Subject: Talking robot head for our listening studies

Hello,

We run speech and listening studies for clinics and universities, and we build the equipment that we take to them. We need a desktop robot head with a soft, life-size human face that moves its lips in time with speech. People sit across the table, talk with it and watch its mouth. We want three a year, and our own staff will carry and repair them.

The lips must close for "m", round forward for "oo" and spread for "ee". For "ah" the lower lip must drop at least 20 mm, and the mouth must open and shut four times a second. The head must blink, move its brows, look 15° every way and see the person from its own eyes. It should turn 40° each way, nod or tilt 15°, and hear and speak. The soft face has to come off by hand for cleaning.

At rest and without cables it may be 550 mm high, 220 mm wide and 250 mm deep, and weigh up to 4 kg. The eyes should be at least 340 mm above the table. The base must hold the computer that we already use (100 × 79 mm, 26 mm high with its fan) and our five-inch touch screen (121 × 76 × 7 mm). Supplies stay outside, at 12 V or less and about 70 W in all. Sessions last an hour, in rooms up to 30 °C.

One switch must stop all movement while the computer stays on. If the power fails, the head may sink, but must come to rest undamaged.

This is a middle-priced tool, not a showpiece. Our workshop makes prototypes and short runs. We can pay for one mould and no other tooling, and one technician assembles each head.

Regards,
Equipment manager

## Design

**A mouth that pushes as well as pulls**

The mouth decides this design, so I start there. "Ee" draws the corners back, but "oo" needs the lips pushed forward. Cords would keep the motors out of the face, but a cord only pulls: nine lip motions would need eighteen cords, or a return spring each. I choose small servos close behind the face, with rigid links that push and pull a 4 mm silicone skin.

Each corner gets two servos in a five-bar, the upper lip three and the lower lip two. I allow a 5 N pull from the skin at a corner. On the 16 mm horn that is 5 × 0.016 = 0.08 N m, and I estimate 0.09 at the worst mix of the two horns. The servo stalls at 0.3 N m and I count on a third of that without end, so 0.10. That is thin, and must be tested.

The lips are moulded 4 mm apart at the middle. The lower lip's arm reaches 29 mm ahead of its root, so 10° lifts it 29 × sin 10° = 5 mm, less about 1 mm when the free holder tips. The upper horn lowers its lip 16 × sin 11° = 3 mm. Together they shut with stroke to spare, and the controller must keep them from pressing further.

The jaw turns 20° on its own pivot. The lower lip's magnet lies 71.5 mm ahead of that pivot and 20 mm below, so it drops 23 mm. I estimate that the stretched skin asks 0.57 N m there, less 0.04 for the jaw's weight. One servo through a 2.8:1 link gives 0.10 × 2.8 = 0.28 N m, which is too little. At 5.6:1 it would be strong enough, but 600 / 5.6 = 107°/s takes 0.19 s to open, and four cycles a second leave 0.125 s. Two servos at 2.8:1 give 0.56 N m and 214°/s, or 0.09 s unloaded.

The face must come off by hand, so 21 magnet pairs hold it. Whether they stand the skin's 5 N at a corner has still to be worked out. Each connector is buttoned into the skin. On lips, brows, skull and chin its magnet enters a socket by 2.5 mm, so that a sideways pull meets a wall and not only the magnet. On the lids a skirt round a boss does the same.

**Eyes that see**

Each camera sits inside its eyeball and looks through a 4.5 mm pupil. The eyeball turns on two upright screws in a frame, and the frame pitches on a 3 mm axle. The gaze rod takes hold of the eyeball on the pitch axis, so pitching does not turn the eye. The camera's 0.6 W has little air round it. A 1 mm aluminium sheet spreads the heat, and I make the eyeball of PA12, which stands the warmth better than printed resin. Four lids ride on the pitch axis, each with its own servo; 18.5 mm levers on 10 mm horns give 600 / 1.85 = 324°/s, so the upper lid covers its 31° in a tenth of a second, unloaded.

**Holding up a face full of servos**

I allow 1.3 kg for the moving head, its centre 60 mm above the neck's axes and 20 mm ahead. At 16° of nod, the most that its stop allows, that asks 1.3 × 9.81 × (0.060 sin 16° + 0.020 cos 16°) = 0.46 N m, and at 16° of roll 0.21. A 1.9 N m bus servo straight on the nod axis would give 0.63 without end, and a roll servo would have to ride with it. I put both servos in the back of the skull instead, on 24 mm cranks with ball-ended rods down to the yoke. Turning together they nod, and against each other they roll. Near upright the pair gives 2 × 0.63 × 1.4 = 1.8 N m in nod and 1.3 in roll.

Yaw is a third such servo in the column. Reaching 200°/s in 0.1 s, with the mass at a 70 mm radius, asks 1.3 × 0.07² × 35 = 0.22 N m of its 0.63. A double-row angular contact bearing, 20 × 32 × 10 mm, carries the head's tilting moment; four shoulder screws only turn the yoke.

None of these servos has a brake. Without power the head sinks until a 5 mm hardened pin through the neck's cross lands in a slot at 16°. If both servos stall on it in roll, 4.0 N m at a 14 mm lever is about 280 N, over 5 × 5.5 mm of nylon: 10 MPa. The rods' leverage changes toward the stop, so I allow half as much again.

**What stands on the table**

The base is a frame of 20 mm slotted aluminium, 180 mm wide. A closed printed box would need an opening for every plug and for the computer's 15 W; the frame leaves the sides open and takes a screw anywhere along a slot. The screen sits in a front that leans back 14.5°. Base, column and neck put the pupils 378 mm above the table.

With servo drivers in the base, 23 face servos would send 69 wires through the neck. I put the driver board in the skull, so only a 5 V pair, a screened signal cable, two neck-servo branches and one USB cable cross. All but one branch are tied to the column and to a tongue in the head, with a free loop between; that branch loops from the yaw servo to a peg under the head plate.

A two-pole switch cuts the 5 V and 12 V servo lines; the computer is fed ahead of it. A 40 mm fan draws air up through the open throat. Face and tilt servos give off some 35 + 12 = 47 W; at the fan's free 11 m³/h that warms the air by 47 / (1.2 × 1005 × 0.0031) = 13 K, and by more behind the slots.

**Making three a year**

The one mould goes to the skin: silicone pressed and cured hot, with a patch of stretch mesh at each end of the mouth against tearing. Skull, chin, frames and links are sintered in PA12, which needs no supports under their hollow shapes; bores that run on pins are drilled or reamed afterwards. The hollow skulls keep one side open so that powder falls out. Lids, teeth and irises are resin, for fine detail. Column and base panels are PETG filament prints. Flat neck pieces are laser-cut aluminium. Servos, boards, bearing, rods and screws are bought, apart from two circuit boards of our own.

The technician builds the base, then column and neck, then both halves of the mouth and the jaw. The eye modules are built on the bench and go in whole. The neck's wire loom is tied into the column while it is still bare; the head is wired before its skull closes. For service the face peels off and three screws free the front skull.

**Where it stands**

- Size: met at rest, 494 × 187 × 219 mm. The screen's HDMI cable loops out nearly 60 mm on the robot's right.
- Eye height: met, 378 mm.
- Mass: 3.3 kg estimated, to be weighed; at most 3.9 kg with both table clamps.
- Computer and screen: both fit. The screen's pocket is 121.6 × 76.6 × 7 mm, and the power board behind the computer's fan starts 14 mm higher than the fan's top.
- "M", "oo", "ee": the horns give 4 + 3 = 7 mm to shut a 4 mm gap, 10 × sin 20° = 3.4 mm forward at the lower lip and 13 × (sin 36° − sin 6°) = 6 mm back at a corner; whether that is enough, and the shapes, to be tested on the skin.
- Lip drop: the travel gives 23 mm; holding it takes an estimated 0.53 of 0.56 N m, so it is to be tested.
- Four openings a second: to be tested under load.
- Blink and brows: provided, with force on the skin to be tested.
- Gaze: met, 20°, though the lids cover part of the view far up or down. Seeing: cameras are fitted; picture to be tested.
- Turn: met, 45°. Nod or tilt: met, 15° each, but the controller holds their combination within a 20° cone, because chin and column are under a millimetre apart there. At full nod with the jaw wide open, the soft throat edge brushes the column; the skin's 19 mm scallop has to be cut wider there.
- Hearing and speech: microphone and loudspeaker are fitted; sound to be tested.
- Supply: not shown. With the 5 V supply trimmed to 5.3 V, 5.3 × 7.1 + 12 × 2.75 = 71 W running. The neck's friction adds to that, and so do up to 4.5 W for screen, cameras, hub and sound if the computer's 15 W leaves them out; the currents have to be measured. If all face servos stalled they would draw 23 A, past the 15 A fuse.
- One-hour sessions at 30 °C: to be tested.
- Face off by hand: met, without a tool; the right nostril also has to be eased off the microphone's spout.
- Stop switch: missed. It cuts every servo, and the head's fan too, while the computer stays on; but without a brake the head then sinks to its stop, and the stretched skin may pull the open jaw shut. Whether the jaw's gears hold against 0.53 N m has to be tested. Friction on each neck axis must hold more than the head's 0.46 N m in nod and 0.21 in roll; the parts that rub, their preload and their wear have still to be worked out. Lifting then takes over twice that, of the servos' 1.8 and 1.3. Both at once can ask 0.92 / 1.8 + 0.42 / 1.3 = 83% of what one servo gives without end, so the lift, the hold at full nod and full roll, and what the friction adds to the 71 W are to be tested.
- Power failure: the pin stops nod and roll at 16° each. At 23° it would land too late, since beyond 20° skin and chin can touch the column. Full nod and full roll together still lean the head 22.5°, so the chin is hollowed for that mix too, with the jaw wide open, and clears the column by under a millimetre as drawn; the print tolerances have still to be set against that. The soft throat edge can still press on the column; to be tested.
- One mould: met. Cost and assembly hours: not costed, and 26 servos are many to centre.

One weakness lies outside the brief. A sideways push at eye level tips the head at 3.3 × 9.81 × 0.0875 / 0.378 = 7 N, so two bought screw clamps go in the box, of at most 0.3 kg each out of the 0.7 kg still free. They reach over the rear bottom rail, under the rear panel, and hold it to the table's edge. A push from the front is the worst for them, because the rear feet end only 7.5 mm behind the clamps: at 500 N each they add 2 × 500 × 0.0075 / 0.378 = 20 N there, and far more from the other sides. This is to be tested at eye level. On a table whose edge takes no clamp, the head belongs well inside that edge, and still tips at 7 N; the buyer has to be asked whether such tables are used.

The model that follows doesn't have the clamps, the wider scallop or the neck's friction yet, and the friction holds up its release.

design.py (build123d, millimetres) builds the pieces and their assembly, and ends with product, the parts list, where each made piece names the folder of its shop programs. Its other words: bodies: what moves as one, the first standing still; joins: how the copies of a body hold; joints: a tree, each at 0 in the pose drawn; stops: copies that meet at the end of a range; loops: pins that close a linkage; order: each copy with the way it comes from, and how far; show: about six seconds of the product at work; bends: pressed aside as the other moves; yearly: how many are made in a year; spec: the ratings, loads, sizes and flows of such a product; drives: what moves each axis; harnesses: wires and cables with their ends, holds and runs, cut to length. Part 1 of 5:

FILE: design.py
"""Emo, a desktop lip-syncing robot head: 26 servos under a silicone face, on a column and a computer base."""
import functools
import math
from bisect import bisect
from collections import namedtuple
from contextlib import contextmanager
from itertools import accumulate

from build123d import *


# ---- The head's form. Head pieces share one origin: on the skin's edge plane, level with the pupils.
HEAD_Y, HEAD_Z = -45, 378
WIDEST_Y = 25  # the head is widest behind the skin's edge
BACK_FULLNESS = 2.4
SKULL_FLOOR = -43
SKIN, SKULL_WALL = 4, 2.2
SKIN_PLAY, CHIN_PLAY, SOCKET_PLAY = 0.2, 0.6, 0.1
THROAT_RISE = 5  # the chin's underside climbs toward the neck
THROAT_R = 19  # the skin's edge is scalloped round the column
COLUMN_ROOM = 21.8  # and so is the chin shell, by this radius about the column at every mix of nod and roll, with the jaw wide open
EYE_X, EYE_Y = 36.5, -36
MOUTH_Z = -72
LID_SKIN_R, LID_ROOM_R = 17.8, 15.6
# z, half width, front, back, fullness across, fullness along
HEAD_ROWS = [(-114, 5, -19, 31, 2, 2.4), (-112, 15, 46, 50, 2, 2.6), (-107, 24, 56, 60, 2, 2.6), (-98, 34, 61, 66, 1.9, 2.4), (-87, 44, 62, 72, 1.9, 2.3),
             (-71, 54, 65, 80, 1.9, 2.3), (-58, 59, 65.5, 87, 1.95, 2.45), (-42, 64, 64, 95, 2.1, 2.7), (-22, 69, 62, 103, 2.5, 3), (0, 71, 62.5, 109, 2.6, 2.8),
             (22, 72, 66, 112, 2.3, 2.5), (45, 72, 64, 111, 2.2, 2.2), (70, 67, 55.5, 103, 2.1, 2), (90, 55.5, 41.5, 89, 2, 1.9), (105, 38, 21, 69, 2, 1.9),
             (113, 19, -3, 47, 2, 1.9), (115.5, 3, -21.5, 28.5, 2, 2)]
# x, z, half width, half height, rise: the eye socket's inner, upper and outer hollows, cheek, chin fold, mouth corner, muzzle, philtrum, brow
SWELLS = [(21.5, -1, 9, 11, -9), (31, 11, 11, 6, -3.4), (40, 0, 15, 13, -5.2), (40, -25, 15, 14, 1), (0, -89, 13, 4, -1.6), (24, -71.5, 5, 5, -1.8),
          (0, -57, 17, 9, 2.4), (0, -58, 3, 4.5, -0.7), (22, 22.5, 10, 2.6, 0.7), (40, 25, 12, 2.6, 0.8)]
# hollows inside the skin for the lids' outer hinge, the corner links and the lip links; it is thinned where jaw and lids stretch it most
DENTS = [(54, -1, 5, 6, 3), (30, -69, 6, 7, 1), (0, -54, 8, 6, 1.6), (0, -87, 10, 5.5, 1.3), (23, -90, 11, 8, 2.6), (44, -72, 8, 14, 3), (36, 13, 13, 4, 1.6)]
# z, rise, half width
NOSE_ROWS = [(-56, 0, 7), (-51.5, 1.3, 6.5), (-49, 5, 6), (-46.5, 12, 7), (-43, 18, 8.5), (-38.5, 20.3, 9.5), (-32, 17.5, 9.8), (-22, 12, 9.5), (-10, 6.5, 8.5), (2, 2.4, 8.5), (12, 0.6, 9), (22, 0, 9)]
NOSE_WING = (9.5, -40, 7, 7.5, 9)
NOSTRIL, NOSTRIL_Z, NOSTRIL_D = (7.3, -45, 3.2, 1.8, -3.5), -46, 3  # both are open, and the microphone listens through one
# x, upper lip's height and rise, lower lip's height and rise, drop of the line between them
LIP_ROWS = [(0, 8.8, 8.5, 12, 8.2, 0.5), (4.5, 9.6, 8.3, 12, 8.2, 0), (10, 8.6, 6.8, 11, 7, -0.2), (16, 6, 4, 8, 4.2, 0.1), (21, 3.5, 1.4, 5, 1.3, 0), (26, 3, 0, 4, 0, -0.3)]
UPPER_LIP = [(0, 0.3), (0.2, 0.6), (0.5, 0.86), (0.85, 0.88), (1.15, 0.58), (1.6, 0.24), (2.4, 0.05), (3.2, 0), (4, 0)]
LOWER_LIP = [(0, 0.3), (0.17, 0.7), (0.46, 1), (0.78, 0.85), (1.05, 0.45), (1.4, 0.1), (1.8, 0), (2, 0)]
EYE_OPENING = [(24.6, -1.8), (25.8, 0), (29.2, 2.8), (34.5, 4.8), (42, 4.6), (47.8, 2.8), (50.2, 1.2), (48.4, -0.8), (43.5, -3.7), (37.5, -4.7), (31, -4.2), (26.2, -2.9)]
MOUTH_EDGES = [(0, 1.5), (4.5, 2), (11, 1.5), (16, 0.9)], [(0, -2.5), (10, -2), (16, -1.3)]  # half of the upper and of the lower lip's edge
MOUTH_END, MOUTH_END_R = (19.6, -0.2), 1  # the slit ends in half a circle, so that no tear starts there
# the ear: its root, how far it stands out, its outline (outward, up), and rings from the back to the bowl's floor (scale, height, shift outward, shift up)
EAR_ROOT, EAR_TURN, EAR_LEAN = (72, 25, -19), 45, 6
EAR_OUTLINE = [(-15, 3), (-8, 17), (4, 26), (16, 30), (25, 23), (26, 9), (20, -7), (9, -18), (-3, -22), (-15, -22), (-19, -11)]
EAR_RINGS = [(0.6, -17, -6, 0), (0.74, -10, -2, 0), (0.92, -5, 0, 0), (1, -1, 0, 0), (0.99, 1.8, 0, 0), (0.92, 2.8, 0.2, 0), (0.85, 1.6, 0.5, 0.3), (0.8, -0.8, 0.8, 0.5),
             (0.72, -1.3, 1, 0.3), (0.63, 0.6, 1, -0.5), (0.53, 0.9, 0.8, -1.5), (0.43, -1.5, 0.5, -2.3), (0.3, -4.6, 0.5, -2.8), (0.1, -5.8, 1, -3)]
# halves of the front skull's window and lower edge (x, z); the chin shell seen from the side (y, z); under the skin
SKULL_WINDOW = [(5, 72), (16, 62), (36, 53), (54, 51), (58, 22), (58, -19), (47, -19), (44, -23), (16, -23), (9, -14), (6.5, 0), (8, 13)]
SKULL_HEM = [(6.5, -40), (6.5, -29), (10, -29), (10, SKULL_FLOOR), (15, SKULL_FLOOR), (21, -37), (28, -35), (35, -37), (42, SKULL_FLOOR), (90, SKULL_FLOOR), (90, -130)]
NOSE_HOLES = [(-5.5, -17), (5.5, -17)]
SKULL_SEAM, SEAM_W = [(-30, 44), (-24, 116)], 0.6  # a fine groove runs over the forehead from temple to temple (y, z)
CHIN_PROFILE = [(-3, -44.5), (30, -46.5), (33, -50), (33, -76), (20, -76), (-17, -112), (-70, -112), (-70, -88), (-24, -90.5), (-9, -86.5), (-3, -79)]
CHIN_HOLE, CHIN_HOLE_D = (-32, -93.5), 2  # in both sides of the chin (y, z)
SKULL_MAGNETS = [(88, 0)] + [(z, side * turn) for z, turn in ((68, 0.95), (10, 1.09), (-32, 0.8)) for side in (1, -1)]  # z, angle
CHIN_MAGNETS = [(-111, 0.5), (-111, -0.5)]  # under the chin, where the opening jaw presses them home
SKULL_SCREWS = [(58.5, -27), (-58.5, -27), (0, 103.5)]
SKULL_FEET = [(side * x, y) for x, y in ((54, 43.5), (48, 60)) for side in (1, -1)]
SKULL_FLANGE = 3

# ---- Small hardware and fits
X, Y, Z = Vector(1, 0, 0), Vector(0, 1, 0), Vector(0, 0, 1)
PLAY, RUN = 0.2, 0.05  # between printed faces; in a bore that is drilled or reamed after printing
LINK_T, LINK_W, LINK_EYE = 2, 4, 6
PIVOT_D, PIVOT_THREAD, PIVOT_HEAD = 3, 4, (4.6, 1.2)
SHOULDER, LONG_SHOULDER = LINK_T + 2 * PLAY, 10
PILOT, M2_CLEAR, M25_CLEAR, M3_CLEAR, M4_CLEAR = 1.7, 2.2, 2.9, 3.4, 4.5
INSERT_D, INSERT_L, BOSS_D = 4, 4, 8  # heat-set insert M3 x 4
SMALL_INSERT_D = 3.5  # M2.5 x 4
BUSH_D, BUSH_OD, BUSH_L, BUSH_FLANGE, BUSH_RIM, TRUNNION = 4, 5.5, 4, 9.5, 0.75, 5  # a flanged bush, and the shoulder that runs in it
MAGNET_D, MAGNET_T, MAGNET_SEAT = 4, 2, 4.3
PLUG_L, REGISTER = 4, 2.5  # a connector's magnet enters the socket of its mate so far that a sideways pull cannot tip it out
PAD_D, PAD_T, LIP_PAD_W, LIP_CORNER = 6.4, 2.9, 9, 2  # a holder or connector round its magnet
FLANGE, FLANGE_D, LIP_FLANGE = (3.8, 4.6), 9, (13, 7.2)  # a connector's flange is buttoned into an undercut socket of the skin, and glued

# ---- Servos. Origin on the horn's face, z along the shaft, x toward the tail of the case
Servo = namedtuple("Servo", "name front tail width top ear_top ear_under bottom ear hole")
MICRO = Servo("Face servo", 6.1, 16.7, 12.2, 8.5, 12.5, 15, 31, 4.75, 2.5)
SLIM = Servo("Chin servo", 4.5, 19, 8, 4.5, 7.5, 10, 21, 4.5, 2.4)
HORN_T, HORN_HUB, SPLINE, COLLAR = 3, 7, 4.8, 4.5
SERVO_WALL = 4
LEAD_SHIFT, LEAD_NOTCH = 4.5, (1.8, 4.4)  # a servo enters a closed window so far beside its place, where its lead passes through a notch
BUS_W, BUS_FRONT, BUS_TAIL, BUS_H = 28.5, 11.25, 35.25, 34
BUS_HORN, BUS_HORN_T, BUS_CIRCLE = 20.5, 2, 16
BUS_HOLES = [(x, y) for x in (-8, 32) for y in (-11, 11)]
BUS_SIDE_HOLES = [(x, z) for x in (4, 28) for z in (-13, -25)]  # M2.5, 24 x 12 on each side
BUS_PORT = (23, -13)  # along the case, under the horn's face
HORN_HOLES = [(BUS_CIRCLE / 2 * math.cos(a), BUS_CIRCLE / 2 * math.sin(a)) for a in (math.radians(45 + 90 * k) for k in range(4))]


def heading(degrees):
    """A direction in the side view: 0 is forward, 90 up."""
    return Vector(0, -math.cos(math.radians(degrees)), math.sin(math.radians(degrees)))


class Mount(namedtuple("Mount", "at out tail arm reach servo from_behind", defaults=(MICRO, False))):
    """Where a servo sits: its horn's face, shaft, tail, horn and the horn's length; and from which side its ears are screwed."""

    @property
    def plane(self):
        return Plane(self.at, self.tail, self.out)

    @property
    def pin(self):
        return self.at + self.arm * self.reach


# ---- Eyes, lids and brows of the robot's left side (+x)
EYE = Vector(EYE_X, EYE_Y, 0)
EYE_R, EYE_BACK, EYE_BORE, EYE_FLOOR = 13.8, 5, 23.8, -4.3
IRIS_D, IRIS_SEAT, PUPIL_D = 12, -11.6, 4.5  # the camera sees 70 degrees through the pupil
CAMERA_W, CAMERA_T, LENS_D, LENS_L = 8, 4, 6, 3
SINK_T, SINK_SLOT = 1, (-1.5, 2.6)  # an aluminium sheet on the camera's back spreads its heat over the eyeball's floor; the lead lies in its slot
SINK_OUTLINE = [(-7, 8.5), (-5.5, 9.8), (CAMERA_W / 2, 9.8)]  # half (x, z)
SINK_FIN = (-10, 7, 11)  # bent back on the side of the nose: its outer face, its end and its width
BOW_W, BOW_R, BOW_T, PRONG_Z = 5, 13.7, 2.6, 10
GAZE_ARM = 7
LID_IN, LID_OUT, LID_LEVER = 14.3, 15.3, 18.5
LID_RIM = (0.15, 4)  # a raised band along each lid's edge: its height, and its width in degrees
UPPER_LID, LOWER_LID = (19, 112, 108), (-21, -104, -100)  # elevation of the edge, the back and the lug
LID_MARGIN, LID_PAD_TURN = 18, 15  # a magnet so many degrees from each lid's edge, and toward the nose, takes the skin's own lid along
LID_MAGNET_T, LID_WALL, LID_BOSS_D = 1, 0.6, 5.6  # it lies on a floor, in a boss of the shell
LID_SKIRT, LID_WINGS, WING_LEVEL = (7.2, 0.8), (12, 4.4), (-0.2, 0.6)  # the connector's skirt fits over that boss and takes the sideways pull; its wings are buttoned into the skin
LID_POCKET, POCKET_LEVEL = (16, 10), (-3, 8)  # the skin's inside is built up round that connector
AXLE_D, AXLE_L, AXLE_KNURL, HUB_D = 3, 20, 4.5, 6
HINGE_PIN_D, HINGE_PIN_L, HINGE_PIN_HEAD, HINGE_HUB_D = 2, 5, (3.5, 1.2), 4.4
POST_X = (54, EYE_X + LID_IN + HINGE_PIN_L, 57.4)  # the post that bears both lids at the outer corner: its inner face, its seat for the pin, its outer face
WALL_X = (22, 27)
INNER_FACE, OUTER_FACE = WALL_X[0] - MICRO.ear_under, WALL_X[1] + MICRO.ear_under
FORK_X = [(3.8, 6.8), (14.6, 17.6)]
FOOT_Z, FOOT_RECESS = (-22.5, -19.5), 1.2
FOOT_BOLTS, FOOT_SCREW = [(5.6, 11.5), (37, 16)], (14.9, -47)
WALL_OUTLINE = [(-17, FOOT_Z[0]), (20, FOOT_Z[0]), (20, 19), (29.5, 19), (29.5, 25.5), (17, 30), (8, 31), (2, 54), (-1, 73), (-8, 84.5), (-23, 84.5), (-32, 77), (-41, 61), (-40, 42), (-28, 26), (-17, 22)]
POST_BEAM = [(-15.4, -14.5), (-15.4, -4), (-20, -4), (-24.5, -12), (-24.5, -14.5)]  # from the wall to that post, between the gaze rod and the lower lid's link
EYE_SERVO_Y, STACK_PITCH = -4, 13
LOWER_LID_SERVO = Mount(Vector(OUTER_FACE, EYE_SERVO_Y, 1 - STACK_PITCH), X, Y, heading(-90), 10)
PITCH_SERVO = Mount(Vector(INNER_FACE, EYE_SERVO_Y, 1), -X, Y, heading(90), 10)
UPPER_LID_SERVO = Mount(Vector(OUTER_FACE, EYE_SERVO_Y, 1 + STACK_PITCH), X, Y, heading(105), 10)
YAW_SERVO = Mount(Vector(EYE_X + GAZE_ARM + 10, 4, 4), -Z, Y, -X, 10)
PITCH_PIN = Vector(INNER_FACE, EYE_Y, PITCH_SERVO.reach)
UPPER_LUG, LOWER_LUG = (Vector(OUTER_FACE, EYE_Y, 0) + heading(lid[2]) * LID_LEVER for lid in (UPPER_LID, LOWER_LID))
BROW_Y, BROW_Z = -24, 29.5
OUTER_BROW_SERVO = Mount(Vector(OUTER_FACE, BROW_Y, 46), X, heading(145), heading(0), 10)
INNER_BROW_SERVO = Mount(Vector(INNER_FACE, BROW_Y, 64), -X, heading(145), heading(0), 16)
BROW_ENTRY = heading(235)
INNER_BROW_PAD = Plane((13.8, -58.5, 21.5), z_dir=(0.15, -1, -0.1))
OUTER_BROW_PAD = Plane((34.8, -51.3, 26), z_dir=(0.6, -1, 0.05))
SHELF_SCREWS = [(21.5, 22), (26.5, 22)]
BRIDGE_SCREWS = [(-22, 80), (-28, 75)]
SPEAKER_D = 28  # outside diameter
SPEAKER_H = 5  # depth over all
SPEAKER_RIM = 2  # width of the gasket on the rim
SPEAKER_RIM_H = 0.6  # gasket thickness
SPEAKER_TRAY = 2.6  # basket depth, rim to floor
SPEAKER_FLOOR = 22  # diameter of the basket's floor
SPEAKER_CUP = 13.5  # magnet cup diameter
SPEAKER_VENT = 2.2  # vents in the floor
SPEAKER_PADS, SPEAKER_BACK = -(SPEAKER_FLOOR + SPEAKER_CUP) / 4, 8.5  # its solder pads; the depth of the closed room behind it
SPEAKER_SLOT = (7, 4)  # the lead's plug passes through it, and glue shuts it afterwards
SPEAKER = Plane((0, -13, 80), X, -Z)  # it plays down the open shaft between the eye brackets, to the mouth and the throat
BallLink = namedtuple("BallLink", "ball neck seat top bore ring width shank rod")
EYE_LINK, NECK_LINK = BallLink(5, 3.2, 4, 3, 2.1, 7.2, 2, 3, 2), BallLink(7, 4.6, 5, 4, 3.1, 10.5, 3, 5, 3)

# ---- Mouth
FLOOR_Z = (-40, -37)
FLOOR_OUTLINE = [(8.2, -50), (22, -50), (38, -38), (47, -22), (53, -10), (53, 23), (2, 23), (2, 8), (8.2, 5)]
FLOOR_BOLTS = [(49.5, -6), (49.5, 18), (25, 18)]
CHEEK_REST_Y = -53.7  # the skull's cheek bar comes to rest here when the nose is pushed
LEAD_WAY = ((34, 46), (2, 12))
TIE_POST, TIE_HEAD, TIE_ROOM = 3.4, 1.8, 4  # a square peg for a cable tie, how far its head stands out, and the width left for the tie
FLOOR_TIE, SHELF_TIE, FORK_TIE, RACK_TIE = Vector(47.7, 7, -30), Vector(32, 15, 23.3), Vector(40.3, 53.8, -51), Vector(47, 28, 3)
LIP_Z, LIP_LUG = -30.5, 2
LIP_FACE = LIP_LUG + SHOULDER
LIFT_SERVO = Mount(Vector(LIP_FACE, -36, LIP_Z), -X, Y, heading(0), 16, MICRO, True)
TILT_SERVO = Mount(Vector(-LIP_FACE, -36, LIP_Z), X, Y, heading(-90), 10, MICRO, True)
PUSH_SERVO = Mount(Vector(LIP_LUG + PLAY, -2, LIP_Z), -X, Y, heading(-90), 10)
ROLL_PIN, PUSH_PIN = Vector(LIP_LUG, -60.4, -57), Vector(LIP_LUG + PLAY, -45, -47)  # on the arm: the holder's pivot, and the push link's
TILT_PIN = Vector(-LIP_LUG, -57.5, -37.5)  # on the holder's upright lever: its link lies level, so that lifting the lip hardly rolls it
UPPER_PAD = Plane((0, -62, -64.5), X, -Y)
CORNER_TURN = 30
CORNER_OUT = Vector(math.cos(math.radians(CORNER_TURN)), -math.sin(math.radians(CORNER_TURN)), 0)
CORNER_TAIL = Z.cross(CORNER_OUT)
CORNER = Plane((33.5, -24, 0), CORNER_TAIL, CORNER_OUT)  # the five-bar's plane: x backward, y up
CORNER_UP_SERVO = Mount(CORNER.from_local_coords((0, -48)), CORNER_OUT, CORNER_TAIL, -CORNER_TAIL, 16, MICRO, True)
CORNER_REST = 6  # the lower horn leans back so far, and its link is so long, that the knee stays bent in the widest smile
CORNER_LOW_SERVO = Mount(CORNER.from_local_coords((0, -48 - STACK_PITCH)), CORNER_OUT, CORNER_TAIL, (-Z).rotate(Axis((0, 0, 0), CORNER_OUT), CORNER_REST), 13, MICRO, True)
CORNER_KNEE = CORNER.from_local_coords((-16, -69, SHOULDER - PLAY))
CORNER_PAD = Plane((24.2, -45.3, MOUTH_Z + 0.4), (1, 0.8, 0), (0.8, -1, -0.3))
MESH, MESH_AT, MESH_LEVEL = (20, 14), -3, (2.7, 3.2)  # an oval of mesh moulded flush into the skin's inside, round the corner's socket and the slit's end: its size, its centre along the mouth, its height over the pad
MESH_NOTCH = (13.6, 5.2)  # half an oval of this size is cut from its end, round the slit
ELECTRET_MIC_D = 6  # diameter of the can
ELECTRET_MIC_H = 2.7  # height of the can, without terminals and cloth (0.2)
ELECTRET_MIC_FELT = 4.4  # diameter of the dust cloth
ELECTRET_MIC_PORT = 0.8  # sound hole under the cloth
ELECTRET_MIC_PITCH = 2.2  # between the terminals
ELECTRET_MIC_PAD = 1.3  # solder pad
ELECTRET_MIC_PAD_T = 0.2  # how far the solder stands out behind
ELECTRET_MIC_PIN_D = 0.4  # pin diameter (a capsule without pins: within the solder)
ELECTRET_MIC_PIN_L = 0.2  # how far the pins stand out behind (without pins: the solder's height)
SPOUT = Plane((-NOSTRIL[0], -59.5, NOSTRIL_Z), X, -Y)  # a closed duct leads from the microphone to a spout, over which the right nostril is stretched
SPOUT_D, SPOUT_BORE, SPOUT_L, SPOUT_BEAD, SPOUT_GRIP = 4.2, 2.4, 5.5, (5, 1.2), 0.4
MIC_AT = Vector(-12, -53, -48.5)
MIC = Plane(MIC_AT, Z.cross(SPOUT.origin - MIC_AT), SPOUT.origin - MIC_AT)
BOOT_D, BOOT_BORE, BOOT_MOUTH, BOOT_LIP = 8.4, 5.7, 5.2, 0.8  # a rubber boot, stretched over its can, keeps the gears' noise from it
TEETH_Y, TEETH_POSTS = -31.5, [(-11.4, -39), (11.4, -39)]
UPPER_ARCH, LOWER_ARCH = (20.5, 23.5), (19.5, 22)
UPPER_TEETH, LOWER_TEETH = (8, 6.4, 6.6, 6.4, 6.6), (5.4, 5.6, 6.2, 7, 7.6)  # widths, from the middle
PALATE_Z, TONGUE_Z = (-62.5, -60), (-79.5, -77)
JAW_Y, JAW_Z, JAW_OPEN = 12, -60, 20  # the jaw's own pivot
JAW_SERVO = Mount(Vector(48.5, 30, -53), X, Y, heading(215), 10)
JAW_PIN = Vector(JAW_SERVO.at.X, 38, -74)  # a link from each horn lifts the jaw's tail here
JAW_RATIO = 2.8  # horn to jaw, the least over its range
JAW_PLAY = 0.4  # at both ends of each bush
TAIL_CHAMFER = 1.5  # the inner edge of the jaw's tail passes the column's cap when the head turns and leans
JAW_HUB = (JAW_PIN.X + JAW_PLAY + BUSH_RIM, JAW_PIN.X + TRUNNION - JAW_PLAY)
CHIN_RISE = 10  # the chin servos' tails climb clear of the column, and the floor of the mouth climbs over them
MOUTH_FLOOR = Plane((0, TEETH_Y, TONGUE_Z[0]), X, heading(90 - CHIN_RISE))
CHIN_PUSH_SERVO = Mount(Vector(LIP_FACE, -30, -84), -X, MOUTH_FLOOR.y_dir, heading(90), 10, SLIM, True)  # the arm's root lies above the lip, which so rises straight and stays clear of the teeth
CHIN_LIFT_SERVO = Mount(Vector(-LIP_FACE, -30, -84), X, MOUTH_FLOOR.y_dir, heading(180), 13, SLIM, True)
CHIN_KNEE = CHIN_LIFT_SERVO.pin + X * SHOULDER + Z * CHIN_PUSH_SERVO.reach  # both horns, the link and the arm make a parallelogram
CHIN_ELBOW, CHIN_WRIST = (-44, -90), (-52.5, -89.5)  # the arm dips under the lower teeth (y, z)
CHIN_WALL_Y, LOWER_TEETH_SCREWS = (-44, -5), [(-9.9, -41.2), (9.9, -41.2)]
LOWER_PAD = Plane((0, -59.5, -80), X, -Y)
CHIN_TIP = LOWER_PAD.origin + Vector(6.4, 0.3, 0)  # the holder's free pivot lies beside its magnet, in the lip itself, so that tipping costs next to no stroke
LIP_ROLL, PEG_D, PEG_HOLE = 12, 2.2, 3.5  # the lower lip tips outward so far, between the two sides of a hole round a peg
PEG, PEG_STOP = (CHIN_TIP + heading(-125 - turn) * 6.3 for turn in (0, LIP_ROLL / 2))

# ---- Neck
NECK = Vector(0, 35, -60)  # where yaw, pitch and roll cross
PLATE_T = 3
PLATE_Z = FLOOR_Z[0] - PLATE_T
PLATE_EAR = 58  # the skull's front feet stand so far out that they slide past the leads in the notch
PLATE_OUTLINE = [(45, 13), (45, -11), (53.5, -11), (53.5, 34), (PLATE_EAR, 39), (PLATE_EAR, 48), (42, 48), (42, 55), (52.5, 55), (52.5, 65), (45, 65), (40, 60)]  # half, with a notch for leads, and a bay in which the cranks swing
CROSS_W, CROSS_H, CROSS_TAP = 16, 12, 5
LUG = (CROSS_W / 2 + BUSH_RIM + PLAY, CROSS_W / 2 + 4.8)
LUG_D = 12
NECK_TILT, NECK_STOP = 15, 16  # nod and roll; without power an upright pin through the cross comes to rest at the end of a slot in the yoke or the fork
NECK_LEAN = 20  # the cone in which the controller keeps nod and roll together
STOP_PIN_D, STOP_PIN_Z, STOP_PIN_SEAT, STOP_SLOT = 5, (-26, 19), 4.98, 6  # its ends, from the cross's centre; its reamed seat; the slots' width
STOP_PAD = (30, 2.5)  # the slot's ends under the fork (length, height); on the yoke its plate is thick enough
FORK_BOLTS = [(x, y) for x in (-16, 16) for y in (19.5, 51.5)]
NECK_SERVO = Vector(15, 62, -26)
CRANK_R, CRANK_T = 24, 3  # crank and rod stay 37 degrees from their dead centre at full nod and full roll together
CRANK_ARM = X.rotate(Axis.Y, 8)
ROD_TOP = NECK_SERVO + CRANK_ARM * CRANK_R + Y * (CRANK_T + NECK_LINK.seat)
ROD_FOOT, ROD_POST = Vector(22, ROD_TOP.Y, -73), 6
NOD_RATIO, ROLL_RATIO = 1.4, 1.05  # crank to head, upright
SHEET_T, BEND_R = 2, 2
BRACKET_Y = NECK_SERVO.Y - BUS_HORN_T - BUS_H
BRACKET_HALF, BRACKET_FOOT, BRACKET_TOP = 30, (41, 33, 58), 18  # the foot: half width, from, to
BRACKET_BOLTS = [(x, NECK_SERVO.Y + z) for x in (-36.5, 36.5) for _, z in BUS_SIDE_HOLES[:2]]
ANGLE = Vector(NECK_SERVO.X + BUS_W / 2, (BRACKET_BOLTS[0][1] + BRACKET_BOLTS[1][1]) / 2, FLOOR_Z[0] + SHEET_T)  # the heel of the angle that ties a servo's side down
ANGLE_W, ANGLE_H = 20, 20
RACK_BOLTS = [(-18, 13.5), (18, 13.5)]
RACK_Z, RACK_BACK, RACK_TONGUE = (9.5, 12), 93, (84, 87)
TONGUE_W, TONGUE_TIES = 9, (-24, -16)  # the tongue's waists, one for each tie of the neck's cables
SERVO_BOARD, SERVO_BOARD_AT = (76, 58), Vector(0, 62, 20)
SERVO_BOARD_HOLES = [(x, y) for x in (-22, 22) for y in (-25, 25)]
SERVO_BOARD_INLET, SERVO_BOARD_I2C = 5.5, 12.7  # behind the board's middle, on its underside
HEADER_X, HEADER_PITCH, BANK = 32, 3.8, 3  # three headers share a fuse
HEADER_YS = sorted(way * (4.5 + k * HEADER_PITCH) for way in (1, -1) for k in range(6))
BOARD_T, BOARD_HOLE = 1.6, 3.2
MODULE, MODULE_HOLES = (28, 30), [(-10, -11), (10, -11)]
HUB_SOCKETS, SOUND_SOCKETS, SOCKET_H = (-10.5, -3.5, 3.5, 10.5), (-9, 0, 9), 4.2
HUB, SOUND = (Plane((x, RACK_BACK - 3, 48), X, -Y) for x in (16, -16))
FAN_S = 40  # side of the square frame
FAN_T = 10  # depth of the frame
FAN_P = 32  # pitch of the four screw holes
FAN_HOLE = 3.5  # screw hole
FAN_FL = 5  # thickness of each of the two flanges
FAN_BORE = 37.4  # air duct's inner diameter
FAN_HUB = 21  # rotor hub's diameter
FAN_BLADES = 7  # blades
FAN_ARMS = 3  # struts that hold the motor
FAN_ARM = 2  # depth of the struts
FAN_WIRE = 1.2  # lead's outer diameter
FAN = Plane((0, 65, 92), -X, heading(-58))  # it draws air up through the open throat, past servos and boards, and out behind the crown
FAN_PILOT, FAN_AMPS = 2.4, 0.18
VENT_W, VENT_PITCH = 2.8, 4.6
YOKE_Z = (-85.5, -80)
YAW_BEARING = (20, 32, 10)  # 3804, two rows in angular contact: it takes the head's tilting moment alone
PRESS = 0.08  # interference of the bearing and the bushes in their plastic seats
COLUMN_TOP, CAP_T = -90, 2
CAP_SCREWS = [(x, NECK.Y + y) for x in (-5, 5) for y in (21, 34)]
YAW_HORN_Z = COLUMN_TOP - YAW_BEARING[2] - 1  # the horn stands clear of the spigot
DRIVE_PIN, DRIVE_PLAY = 16, 0.6  # four shoulder screws in the horn turn the yoke and do not clamp it

# ---- Base
PROFILE, SLOT, SLOT_LIP, SLOT_ROOM, SLOT_DEEP, PROFILE_BORE = 20, 6.2, 1.8, 11, 6.1, 4.2  # 20 x 20 profile, slot 6
BASE_W, TOP_D, POST_L, SIDE_L = 180, 160, 120, 160
FOOT_D, FOOT_T = 16, 2
SIDE_X, POST_Y = (BASE_W - PROFILE) / 2, (TOP_D - PROFILE) / 2
SILL_Y = POST_Y - PROFILE - SIDE_L
LOW_Z = FOOT_T + PROFILE / 2
HIGH_Z = LOW_Z + PROFILE + POST_L
TOP_T, CLAMPED = 6, 3
BASE_TOP = HIGH_Z + PROFILE / 2 + TOP_T
TOP_SCREWS = [(x, y) for x in (-30, 30) for y in (-POST_Y, POST_Y)] + [(x, y) for x in (-SIDE_X, SIDE_X) for y in (-27, 27)]
RECESS_D = 8.5
GUSSET, GUSSET_W, GUSSET_HOLE = 20, 17, 12.5  # corner bracket for slot 6
DISC_D, DISC_T, DISC_BLEND = 100, 5, 4
TOP_HOLES = [(x, y) for x in (-56, 56) for y in (-12, 12)]  # spare holes on both sides of the disc
DISC_BOLTS = [(x, y) for x in (-30, 30) for y in (-22, 22)]
COLUMN_W, COLUMN_D, COLUMN_NOSE = 38, 58, 14
COLUMN_WALL, COLUMN_FLOOR = 4.5, 2.4
COLUMN_H = HEAD_Z + COLUMN_TOP - BASE_TOP
COLUMN_TIES = (34, 27)
COLUMN_WINDOW = (14, 28, 2.5)  # width, height, and its depth under the cap
WINDOW_HEAD = (-1, 22, 4, 1.5)  # a shallow recess widens its top: from, to, height, depth
CABLE_HOLE = (0, 53, 26, 12)  # x, y, length, width
FRONT_SLOPE, FRONT_T, FRONT_KNEE = 14.5, 4, 30
FRONT = Plane((0, SILL_Y - PROFILE / 2, FRONT_KNEE), X, heading(FRONT_SLOPE))
SCREEN_W, SCREEN_H, SCREEN_T = 121, 76, 7
SCREEN = Plane(FRONT.from_local_coords((-27, 57)), X, FRONT.z_dir)
SCREEN_HOLES = [(x, y) for x in (-50, 50) for y in (-30, 30)]
SCREEN_HDMI = (21, 15, 5.6)  # along the left edge, width, height
SCREEN_USB = (30, 0, 5)  # an upright socket on the back: its place and height
TRAY_SCREWS = [(x, y) for x in (-SIDE_X, SIDE_X) for y in (-28, 28)]
COMPUTER, COMPUTER_AT = (79, 100), Vector(12, 0, LOW_Z + PROFILE / 2 + CLAMPED + 6)
COMPUTER_HOLES = [(x, y) for x in (-35, 23) for y in (-43, 43)]
COMPUTER_PORTS = {"barrel": (32, 9, 11), "USB 1": (15, 14.5, 8), "USB 2": (-4, 14.5, 8), "HDMI": (-26, 16, 7)}
REAR_Y, REAR_Z = (TOP_D / 2, TOP_D / 2 + CLAMPED), (66, BASE_TOP - TOP_T)  # the rear panel
REAR_SCREWS = [(x, REAR_Z[0] + 9) for x in (-SIDE_X, SIDE_X)] + [(x, HIGH_Z) for x in (-55, 55)]
POWER_BOARD = (110, 66)
POWER = Plane((12, 56, 104), X, -Y)
POWER_HOLES = [(x, y) for x in (-51, 51) for y in (-29, 29)]
INLETS = {"XT60": (12, 18, 10), "barrel": (-14, 12, 13)}  # up from the board's middle, width, height
JACK_MOUTH = (POWER_BOARD[0] / 2 + 2.2, INLETS["barrel"][0], BOARD_T + 6.5)  # barrel jack 5.5 x 2.1
POWER_SOCKETS = {"J3": (4, 8.4), "J4": (4, -14), "J5": (-21.5, 8.4), "J6": (15, -26), "J7": (-22, -14), "J8": (-33, -14), "J9": (-34, 27), "J10": (-17, 27)}
WIRE_PITCH = 7.8
SERVO_AMPS, FACE_AMPS, BUS_AMPS, COMPUTER_AMPS = 0.3, 7, 0.5, 1.25  # running: one small servo, all 23, one neck servo, the computer
SWITCH = Plane((-57.5, REAR_Y[1], 104), X, Y)
SWITCH_BODY = (22, 28, 19)


# ---- The sculpted surfaces
def fair(rows):
    """A smooth function through rows (t, values ...) that never overshoots them."""
    ts = [r[0] for r in rows]
    steps = [b - a for a, b in zip(ts, ts[1:])]
    rates = [[(v - u) / h for u, v in zip(a[1:], b[1:])] for a, b, h in zip(rows, rows[1:], steps)]
    inner = [[3 * (g + h) / ((2 * h + g) / p + (h + 2 * g) / q) if p * q > 0 else 0 for p, q in zip(a, b)] for a, b, g, h in zip(rates, rates[1:], steps, steps[1:])]
    slopes = [rates[0], *inner, rates[-1]]

    def at(t):
        t = min(max(t, ts[0]), ts[-1])
        k = min(bisect(ts, t), len(steps)) - 1
        h, s = steps[k], (t - ts[k]) / steps[k]
        return [(1 + 2 * s) * (1 - s) ** 2 * a + s * (1 - s) ** 2 * h * p + s * s * (3 - 2 * s) * b + s * s * (s - 1) * h * q
                for a, b, p, q in zip(rows[k][1:], rows[k + 1][1:], slopes[k], slopes[k + 1])]
    return at


def latitude(z):
    """0 at the chin and pi at the crown: along it the rows close round at both ends."""
    low, high = HEAD_ROWS[0][0] - 0.1, HEAD_ROWS[-1][0] + 0.1
    return math.acos(max(-1, min(1, 1 - 2 * (z - low) / (high - low))))


head_at = fair([(latitude(r[0]), *r) for r in HEAD_ROWS])
nose_at, lips_at, upper_lip_at, lower_lip_at = fair(NOSE_ROWS), fair(LIP_ROWS), fair(UPPER_LIP), fair(LOWER_LIP)


def bell(u, power=2):
    return math.exp(-abs(u) ** power)


def oval(lat, turn):
    """The plain head with its sockets and cheeks: the point at a latitude, and at an angle from straight ahead."""
    z, wide, front, back, n, m = head_at(lat)
    u, v, deep, r = math.sin(turn), math.cos(turn), front + WIDEST_Y, 1
    if v < 0:
        deep, n, m = back - WIDEST_Y, BACK_FULLNESS, BACK_FULLNESS
    for _ in range(5):
        a, b = abs(r * u) ** n, abs(r * v) ** m
        r -= (a + b - 1) * r / (n * a + m * b)
    x, y = wide * r * u, WIDEST_Y - deep * r * v
    swell = sum(rise * (bell((x - cx) / a) + bell((x + cx) / a) * (cx > 0)) * bell((z - cz) / b) for cx, cz, a, b, rise in SWELLS)
    return Vector(x, y - swell * (1 - bell(min(y, 0) / 25)), z)


def features(x, y, z, inset):
    """y of the face with nose, lips and lids; under the skin only the nose's ridge is left."""
    x = abs(x)
    if inset:
        rise, half = nose_at(z - 0.7 * inset * bell((z + 48) / 14))
        y -= sum(deep * bell((x - cx) / a) * bell((z - cz) / b) for cx, cz, a, b, deep in DENTS)
        return y - rise * (1 - 0.02 * inset) * bell(x / (half - 0.45 * inset), 2.3)
    rise, half = nose_at(z)
    cx, cz, a, b, high = NOSE_WING
    y -= ((rise * bell(x / half, 2.1)) ** 3 + (high * bell(math.hypot((x - cx) / a, (z - cz) / b), 3)) ** 3) ** (1 / 3)
    cx, cz, a, b, high = NOSTRIL
    y -= high * bell(math.hypot((x - cx) / a, (z - cz - 0.15 * (x - cx)) / b), 3)
    upper, upper_rise, lower, lower_rise, drop = lips_at(x)
    s = z - MOUTH_Z + drop
    y -= upper_rise * upper_lip_at(s / upper)[0] if s > 0 else lower_rise * lower_lip_at(-s / lower)[0]
    off, rim, blend = math.hypot(x - EYE_X, z), 0.9 * LID_SKIN_R, 3
    lid = EYE_Y - math.sqrt(LID_SKIN_R ** 2 - min(off, rim) ** 2) + 2 * max(off - rim, 0) + 0.1 * max(off - rim, 0) ** 2
    return min(y, lid) - max(blend - abs(y - lid), 0) ** 3 / (6 * blend ** 2)


def head_point(lat, turn, inset=0, face=True):
    """A point of the head's surface, or of the surface that lies inset under it."""
    p = oval(lat, turn)
    if inset:
        along, up = oval(lat, turn + 0.1) - oval(lat, turn - 0.1), oval(lat + 0.08, turn) - oval(lat - 0.08, turn)
        p -= along.cross(up).normalized() * inset
    y = features(p.X, p.Y, p.Z, inset) if face and p.Y < -15 else p.Y
    return Vector(p.X, y, p.Z + THROAT_RISE * bell((p.Z - HEAD_ROWS[0][0]) / 22) * (p.Y + 45) / 45)


def stations(start, stop, pitches):
    """Places from start to stop, as close together as pitches (place, pitch) ask."""
    pitch, out = fair(pitches), [start]
    while out[-1] < stop:
        out.append(out[-1] + pitch(out[-1])[0])
    return [start + (t - start) * (stop - start) / (out[-1] - start) for t in out]


@functools.cache
def face_sheet(inset=0):
    """The face from chin to crown and from side to side: the skin's outside, or a surface that lies inset under it."""
    if inset:
        lats = stations(0.06, 3.02, [(0, 0.04), (0.3, 0.06), (0.9, 0.07), (1.1, 0.04), (1.3, 0.055), (1.7, 0.055), (2, 0.12), (3, 0.12)])
        turns = stations(0, 1.5, [(0, 0.05), (0.2, 0.06), (0.5, 0.08), (0.9, 0.08), (1.5, 0.16)])
    else:
        lats = stations(0.07, 3.04, [(0, 0.04), (0.55, 0.035), (0.75, 0.014), (1.22, 0.011), (1.35, 0.024), (1.45, 0.016), (1.8, 0.016), (1.95, 0.06), (3, 0.08)])
        turns = stations(0, 1.5, [(0, 0.022), (0.3, 0.022), (0.8, 0.03), (1, 0.07), (1.5, 0.1)])
    turns = [-t for t in turns[:0:-1]] + turns
    return Face.make_surface_from_array_of_points([[head_point(lat, t, inset) for t in turns] for lat in lats], tol=1e-6, max_deg=2)


def face_body(inset=0):
    """All of the head before the skin's edge."""
    room = Solid.make_box(300, 200, 400, Plane((-150, -200, -200)))
    return min(room.split(face_sheet(inset), keep=Keep.ALL), key=lambda s: len(s.faces()))


def hollowed(outer, inner):
    """The wall between two bodies that both end on the skin's edge plane."""
    rims = [body.faces().filter_by(GeomType.PLANE).sort_by(Axis.Y)[-1] for body in (outer, inner)]
    walls = [face for body, rim in zip((outer, inner), rims) for face in body.faces() if not face.is_same(rim)]
    return Solid(Shell([*walls, Face(rims[0].outer_wire(), [rims[1].outer_wire()])]))


def patched(solid):
    """The same solid, with a left and a right patch for each face that crosses the middle."""
    faces = [face for half in solid.split(Plane.YZ, keep=Keep.BOTH) for face in half.faces()]
    return Solid(Shell([face for face in faces if abs(face.center().X) > 0.1]))


def in_spans(solid, span=25):
    """The same solid, with each long edge divided into short ones."""
    counts = [(edge, int(edge.length // span)) for edge in solid.edges()]
    return solid.split(Compound([Vertex(edge @ (k / count)) for edge, count in counts for k in range(1, count)]), keep=Keep.ALL)[0]


def skin_spot(z, turn):
    """The plane, looking outward, on which a magnet of the skin meets its mate."""
    lat = latitude(z)
    along, up = (head_point(lat + a, turn + b, SKIN) - head_point(lat - a, turn - b, SKIN) for a, b in ((0, 0.02), (0.02, 0)))
    return Plane(head_point(lat, turn, SKIN + SKIN_PLAY / 2), z_dir=along.cross(up)).offset(-REGISTER)


@functools.cache
def cranium_body(inset=0):
    """The whole cranium, from under its floor to the crown."""
    rings = []
    for lat in stations(latitude(SKULL_FLOOR - 6), latitude(HEAD_ROWS[-1][0]), [(1, 0.1), (3.2, 0.07)]):
        points = [head_point(lat, k * math.pi / 16, inset, False) for k in range(32)]
        level = sum(p.Z for p in points) / 32
        rings.append(Wire(Edge.make_spline([(p.X, p.Y, level) for p in points], periodic=True, parameters=list(range(33)))))
    return Solid.make_loft(rings)


def jaw_body(inset):
    """The lower head under the skin, from the chin's underside up past the jaw's pivot."""
    rings = []
    for lat in stations(0.2, latitude(SKULL_FLOOR + 6), [(0.2, 0.045), (0.6, 0.08), (1.3, 0.09)]):
        points = [head_point(lat, (k + 14) * math.pi / 14, inset, False) for k in range(28)]
        slope = THROAT_RISE / 45 * bell((points[0].Z - HEAD_ROWS[0][0]) / 22)
        level = sum(p.Z - slope * p.Y for p in points) / 28
        rings.append(Wire(Edge.make_spline([(p.X, p.Y, level + slope * p.Y) for p in points], periodic=True, parameters=list(range(29)))))
    return Solid.make_loft(rings)


def ear_body():
    place = Pos(EAR_ROOT) * Rot(0, EAR_LEAN, 0) * Rot(0, 0, 90 - EAR_TURN)
    run = [0, *accumulate(math.hypot(22 * (b[0] - a[0]), b[1] - a[1]) for a, b in zip(EAR_RINGS, EAR_RINGS[1:]))]
    ring_at = fair([(s, *r) for s, r in zip(run, EAR_RINGS)])
    rings = [[(u * size + out, -high, v * size + up) for u, v in EAR_OUTLINE] for size, high, out, up in (ring_at(run[-1] * k / 29) for k in range(30))]
    return place * Solid.make_loft([Wire(Edge.make_spline(r, periodic=True, parameters=list(range(len(r) + 1)))) for r in rings])


def skin_openings():
    """The prisms of both eye openings, of the mouth, of the nostrils, and of the scallop under the chin."""
    eyes = [Wire(Edge.make_spline([(side * x, -25, z) for x, z in EYE_OPENING], periodic=True)) for side in (1, -1)]
    (tip, level), edges = MOUTH_END, []
    for way, half in zip((1, -1), MOUTH_EDGES):
        half = half + [(tip, level + way * MOUTH_END_R)]
        lip = [(-x, z) for x, z in half[:0:-1]] + half
        corner = [(way * tip, level + MOUTH_END_R), (way * (tip + MOUTH_END_R), level), (way * tip, level - MOUTH_END_R)]
        edges += [Edge.make_spline([(x, -25, MOUTH_Z + z) for x, z in lip], [X, X]), Edge.make_three_point_arc(*[(x, -25, MOUTH_Z + z) for x, z in corner])]
    throat = Solid.make_cylinder(THROAT_R, 30, Plane((0, 0.5, HEAD_ROWS[0][0] - 10)))
    nostrils = [Solid.make_cylinder(NOSTRIL_D / 2, 30, Plane((side * NOSTRIL[0], -55, NOSTRIL_Z), z_dir=-Y)) for side in (1, -1)]
    return [Solid.extrude(Face(outline), (0, -70, 0)) for outline in (*eyes, Wire(edges))] + nostrils + [throat]


# ---- Features that many pieces use
CUT = Mode.SUBTRACT
STANDING = (Align.CENTER, Align.CENTER, Align.MIN)
SIDE, FACING = Plane.YZ, Plane((0, 0, 0), X, -Y)


def block(x, y, z, mode=Mode.ADD, on=Plane.XY):
    """A box between the limits along the three axes of a plane."""
    with Locations(on.location * Pos(*(sum(span) / 2 for span in (x, y, z)))):
        Box(*(abs(b - a) for a, b in (x, y, z)), mode=mode)


def rounds(spots, d, span, mode=Mode.ADD, on=Plane.XY):
    """Bosses or holes at spots of a plane, between two heights over it."""
    with Locations(*[on.location * Pos(u, v, min(span)) for u, v in spots]):
        Cylinder(d / 2, abs(span[1] - span[0]), align=STANDING, mode=mode)


def raised(sketch, span, mode, on):
    extrude(on.offset(min(span)) * sketch, amount=abs(span[1] - span[0]), dir=on.z_dir, mode=mode)


def slab(outline, span, mode=Mode.ADD, on=Plane.XY, radius=0):
    """An outline on a plane, extruded between two heights."""
    with BuildSketch(mode=Mode.PRIVATE) as sketch:
        Polygon(*outline, align=None)
        if radius:
            fillet(sketch.vertices(), radius)
    raised(sketch.sketch, span, mode, on)


def bar(spots, width, span, mode=Mode.ADD, on=Plane.XY):
    """A round-ended strip through spots of a plane."""
    with BuildSketch(mode=Mode.PRIVATE) as sketch:
        for a, b in zip(spots, spots[1:]):
            with Locations(((a[0] + b[0]) / 2, (a[1] + b[1]) / 2)):
                SlotCenterToCenter(math.dist(a, b), width, rotation=math.degrees(math.atan2(b[1] - a[1], b[0] - a[0])))
    raised(sketch.sketch, span, mode, on)


def turned(profile, mode=Mode.ADD):
    """A profile (radius, z) revolved about z."""
    with BuildSketch(Plane.XZ, mode=Mode.PRIVATE) as sketch:
        Polygon(*profile, align=None)
    revolve(sketch.sketch, Axis.Z, mode=mode)


def hexagon(across):
    return [(across / math.sqrt(3) * math.cos(k * math.pi / 3), across / math.sqrt(3) * math.sin(k * math.pi / 3)) for k in range(6)]


def hex_socket(across, span):
    slab(hexagon(across), span, CUT)


def both(half):
    """A whole outline from its right half."""
    return half + [(-u, v) for u, v in half[::-1]]


def around(size):
    return -size / 2, size / 2


def yz(point):
    return point.Y, point.Z


CENTRE = [(0, 0)]


def servo_seat(mount, width=None):
    """The window for a servo's case, and the pilot holes of its two screws."""
    s = mount.servo
    deep = (-s.ear_top - 0.1, -s.ear_top + SERVO_WALL + 0.1) if mount.from_behind else (-s.ear_under - SERVO_WALL - 1.1, -s.ear_under + 0.1)
    block((-s.front - 0.25, s.tail + 0.25), width or around(s.width + 0.5), deep, CUT, mount.plane)
    rounds(ear_holes(s), PILOT, deep, CUT, mount.plane)


def servo_entry(mount, aside):
    """The place beside a closed window where the servo goes in with its lead."""
    s, on = mount.servo, Plane(mount.at + aside * LEAD_SHIFT, mount.tail, mount.out)
    deep = (-s.ear_under - SERVO_WALL - 1.1, -s.ear_under + 0.1)
    block((-s.front - 0.25, s.tail + 0.25), around(s.width + 0.5), deep, CUT, on)
    block((0, s.tail + 0.25 + LEAD_NOTCH[0]), around(LEAD_NOTCH[1]), deep, CUT, on)


def ear_holes(servo):
    return [(-servo.front - servo.hole, 0), (servo.tail + servo.hole, 0)]


def discs(planes, d, span, mode=Mode.ADD):
    """A boss or hole on each of several planes."""
    with Locations(*[plane.offset(span[0]) for plane in planes]):
        Cylinder(d / 2, span[1] - span[0], align=STANDING, mode=mode)


def ovals(planes, length, width, span):
    """A round-ended pad on each of several planes, along its x."""
    for plane in planes:
        bar([(u, 0) for u in around(length - width)], width, span, on=plane)


def oblongs(planes, length, width, span, radius=LIP_CORNER):
    """A pad with round corners on each of several planes."""
    for plane in planes:
        slab(both([(length / 2, -width / 2), (length / 2, width / 2)]), span, on=plane, radius=radius)


def ellipses(planes, size, span, centre=0, margin=0, mode=Mode.ADD):
    """An elliptic pad or pocket on each of several planes."""
    with BuildSketch(mode=Mode.PRIVATE) as sketch:
        with Locations((centre, 0)):
            Ellipse(size[0] / 2 + margin, size[1] / 2 + margin)
    for plane in planes:
        raised(sketch.sketch, span, mode, plane)


def magnet_seat(*pads):
    discs(pads, MAGNET_SEAT, (-MAGNET_T, REGISTER + 1), CUT)


def magnet_socket(pad):
    """A holder's magnet, and a collar round the connector's."""
    discs([pad], PAD_D - 0.2, (0, REGISTER - 0.1))
    magnet_seat(pad)


def insert_holes(spots, face, way, on=Plane.XY, deep=INSERT_L + 1.5):
    rounds(spots, INSERT_D, (face, face + way * deep), CUT, on)

def tie_post(at, way, root, lean):
    """A peg that stands out along way from its root, with a tie's place at its given point. Its head leans away from the bundle and keeps the tie on."""
    block(around(TIE_POST), around(TIE_POST), (-root, TIE_ROOM / 2), on=Plane(at, X, way))
    head = Plane(at + lean * TIE_HEAD / 2, X, way)
    block(*(around(TIE_POST + TIE_HEAD * abs(lean.dot(across))) for across in (head.x_dir, head.y_dir)), (TIE_ROOM / 2, TIE_ROOM / 2 + TIE_HEAD), on=head)


def mirrored(part):
    with BuildPart() as other:
        add(part.mirror(Plane.YZ))
    return other.part


# ---- Skin and skull
def lid_pad(lid, side=1):
    """The plane on which a lid's magnet meets its mate in the skin."""
    ahead, turn = heading(lid[0] + math.copysign(LID_MARGIN, lid[0])), math.radians(LID_PAD_TURN)
    out, along = ahead * math.cos(turn) - X * math.sin(turn), X * math.cos(turn) + ahead * math.sin(turn)
    return flip(Plane(EYE + out * (LID_IN + LID_WALL + LID_MAGNET_T), along, out), side)


def mesh_planes():
    """Where the patches lie: x points away from the mouth on both sides."""
    return [flip(CORNER_PAD, side) for side in (1, -1)]


def skin_room(patches=()):
    """What the skin leaves free inside: the skull, the lids, the sockets of its connectors, and the patches that it is moulded over."""
    pads = [skin_spot(*spot) for spot in SKULL_MAGNETS + CHIN_MAGNETS] + [flip(pad, side) for pad in (INNER_BROW_PAD, OUTER_BROW_PAD, CORNER_PAD) for side in (1, -1)]
    lids = [lid_pad(lid, side) for lid in (UPPER_LID, LOWER_LID) for side in (1, -1)]
    with BuildPart() as sockets:
        discs(pads, PAD_D + SOCKET_PLAY, (0, FLANGE[0]))
        discs(pads, FLANGE_D + SOCKET_PLAY, FLANGE)
        discs(lids, LID_SKIRT[0] + SOCKET_PLAY, (-2, WING_LEVEL[1]))
        discs(lids, LID_BOSS_D + SOCKET_PLAY, (0, LID_MAGNET_T + LID_WALL))
        ovals(lids, LID_WINGS[0] + SOCKET_PLAY, LID_WINGS[1] + SOCKET_PLAY, WING_LEVEL)
        oblongs((UPPER_PAD, LOWER_PAD), LIP_PAD_W + SOCKET_PLAY, PAD_D + SOCKET_PLAY, (-5, FLANGE[0]))
        oblongs((UPPER_PAD, LOWER_PAD), LIP_FLANGE[0] + SOCKET_PLAY, LIP_FLANGE[1] + SOCKET_PLAY, FLANGE)
        bar([yz(CHIN_TIP), yz(PEG_STOP)], LINK_EYE - 0.8, (MAGNET_D / 2, CHIN_TIP.X), on=SIDE)  # round the lower holder's pivot, and round the arm's cheek
        bar([yz(CHIN_TIP), yz(PEG_STOP), CHIN_WRIST], LINK_EYE + 0.8, (CHIN_TIP.X, CHIN_TIP.X + SHOULDER + PIVOT_HEAD[1] + PLAY), on=SIDE)
        discs([SPOUT], SPOUT_D - SPOUT_GRIP, (-1, SPOUT_L))
        discs([SPOUT], SPOUT_BEAD[0] - SPOUT_GRIP, (SPOUT_L - SPOUT_BEAD[1], SPOUT_L))
        ellipses(mesh_planes(), MESH, (MESH_LEVEL[0] - 5, MESH_LEVEL[0]), MESH_AT, 0.3)
        for patch in patches:
            add(patch)
        for side in (1, -1):
            slab([(side * x, EYE_Y + y) for x, y in ((50, -2.5), (POST_X[1] + PLAY, -2.5), (POST_X[2], -0.4), (POST_X[2], 6), (50, 6))], around(5.6))  # round the lids' outer post
    with BuildPart() as lands:  # the skin is built up round the lids' connectors, and to a flat for each patch of mesh
        ellipses(lids, LID_POCKET, POCKET_LEVEL)
        ellipses(mesh_planes(), MESH, (MESH_LEVEL[0], MESH_LEVEL[0] + 6), MESH_AT, 0.8)
    with BuildPart() as room:
        add(face_body(SKIN))
        add(lands.part, mode=CUT)
        with Locations(*[Location((side * EYE_X, EYE_Y, 0), (0, 0, 90)) for side in (1, -1)]):
            Sphere(LID_ROOM_R)
        add(sockets.part)
    return room.part.solid()


def make_face_skin():
    with BuildPart() as skin:
        add(hollowed(face_body(), skin_room([pad * make_corner_mesh() for pad in mesh_planes()])))
        add(skin_openings(), mode=CUT)
    return in_spans(skin.part.solid())


def make_corner_mesh():
    with BuildPart() as patch:
        ellipses([Plane.XY], MESH, MESH_LEVEL, MESH_AT)
        ellipses([Plane.XY], MESH_NOTCH, MESH_LEVEL, MESH_AT - MESH[0] / 2, mode=CUT)
        rounds(CENTRE, PAD_D + SOCKET_PLAY, MESH_LEVEL, CUT)
    return patch.part


def make_front_skull():
    magnets = [skin_spot(*spot) for spot in SKULL_MAGNETS]
    with BuildPart() as outside:
        add(face_body(SKIN + SKIN_PLAY))
        magnet_seat(*magnets)
    with BuildPart() as room:
        add(face_body(SKIN + SKIN_PLAY + SKULL_WALL))
        discs(magnets, BOSS_D, (-MAGNET_T - 0.9, REGISTER), CUT)
        rounds(SKULL_SCREWS, 7.4, (-1, CLAMPED), CUT, FACING)
    with BuildPart() as skull:
        add(hollowed(outside.part.solid(), room.part.solid()))
        slab(both(SKULL_HEM), (-10, 100), CUT, FACING)
        slab(both(SKULL_WINDOW), (-10, 100), CUT, FACING)
        rounds(NOSE_HOLES, 4, (50, 100), CUT, FACING)
        with BuildPart(mode=CUT):
            bar(SKULL_SEAM, SEAM_W, (-80, 80), on=SIDE)
            add(face_body(SKIN + SKIN_PLAY + SEAM_W), mode=CUT)
        rounds(SKULL_SCREWS, M3_CLEAR, (-1, CLAMPED + 0.5), CUT, FACING)
        rounds(SKULL_SCREWS, 6.2, (CLAMPED, 50), CUT, FACING)
    return patched(skull.part.solid())


def fan_screws():
    return [(u, v) for u in around(FAN_P) for v in around(FAN_P)]


def make_rear_skull():
    ear = ear_body()
    with BuildPart() as room:
        add(cranium_body(SKULL_WALL))
        block((-90, 90), (-100, SKULL_FLANGE), (-60, 130), CUT)
        for x, y in SKULL_FEET:
            bar([(x, y), (1.4 * x, y)], BOSS_D, (FLOOR_Z[0], FLOOR_Z[0] + 7), CUT)
        for x, z in SKULL_SCREWS:
            bar([(x, z), (1.2 * x, 1.2 * z)], BOSS_D, (-8, 0), CUT, FACING)
        with BuildPart(mode=CUT):  # the fan's duct and bosses
            rounds(CENTRE, FAN_BORE + 3.2, (-20, 0), on=FAN)
            rounds(fan_screws(), 7, (-20, 0), on=FAN)
            rounds(CENTRE, FAN_BORE, (-20, 0), CUT, FAN)
    rim = face_body(SKIN + SKIN_PLAY + SKULL_WALL).faces().filter_by(GeomType.PLANE)[0]
    mouth = [rim.outer_wire().position_at(k / 48) for k in range(48)]
    with BuildPart() as opening:
        extrude(Pos(0, -1, 0) * Face(Wire(Edge.make_spline(mouth, periodic=True))), amount=SKULL_FLANGE + 2, dir=Y)
        for x, z in SKULL_SCREWS:
            bar([(x, z), (1.2 * x, 1.2 * z)], BOSS_D, (-8, 2), CUT, FACING)
    with BuildPart() as skull:
        add(cranium_body())
        add([ear, ear.mirror(Plane.YZ)])
        block((-120, 120), (0, 130), (SKULL_FLOOR, 130), Mode.INTERSECT)
        add(room.part, mode=CUT)
        add(opening.part, mode=CUT)
        block(around(2 * PLATE_EAR + 1), (0, SKULL_FLANGE), (SKULL_FLOOR, FLOOR_Z[0] + 0.5), CUT)  # the flange passes the head plate's ears
        insert_holes(SKULL_FEET, FLOOR_Z[0], 1)
        insert_holes(SKULL_SCREWS, 0, -1, FACING)
        with BuildPart(mode=CUT):
            rounds(fan_screws(), FAN_PILOT, (-6.6, 0), on=FAN)
            for v in (k * VENT_PITCH for k in range(-3, 4)):
                bar([(u, v) for u in around(math.sqrt((FAN_BORE - VENT_W - 1) ** 2 - 4 * v * v))], VENT_W, (-20, 0), on=FAN)
    return skull.part
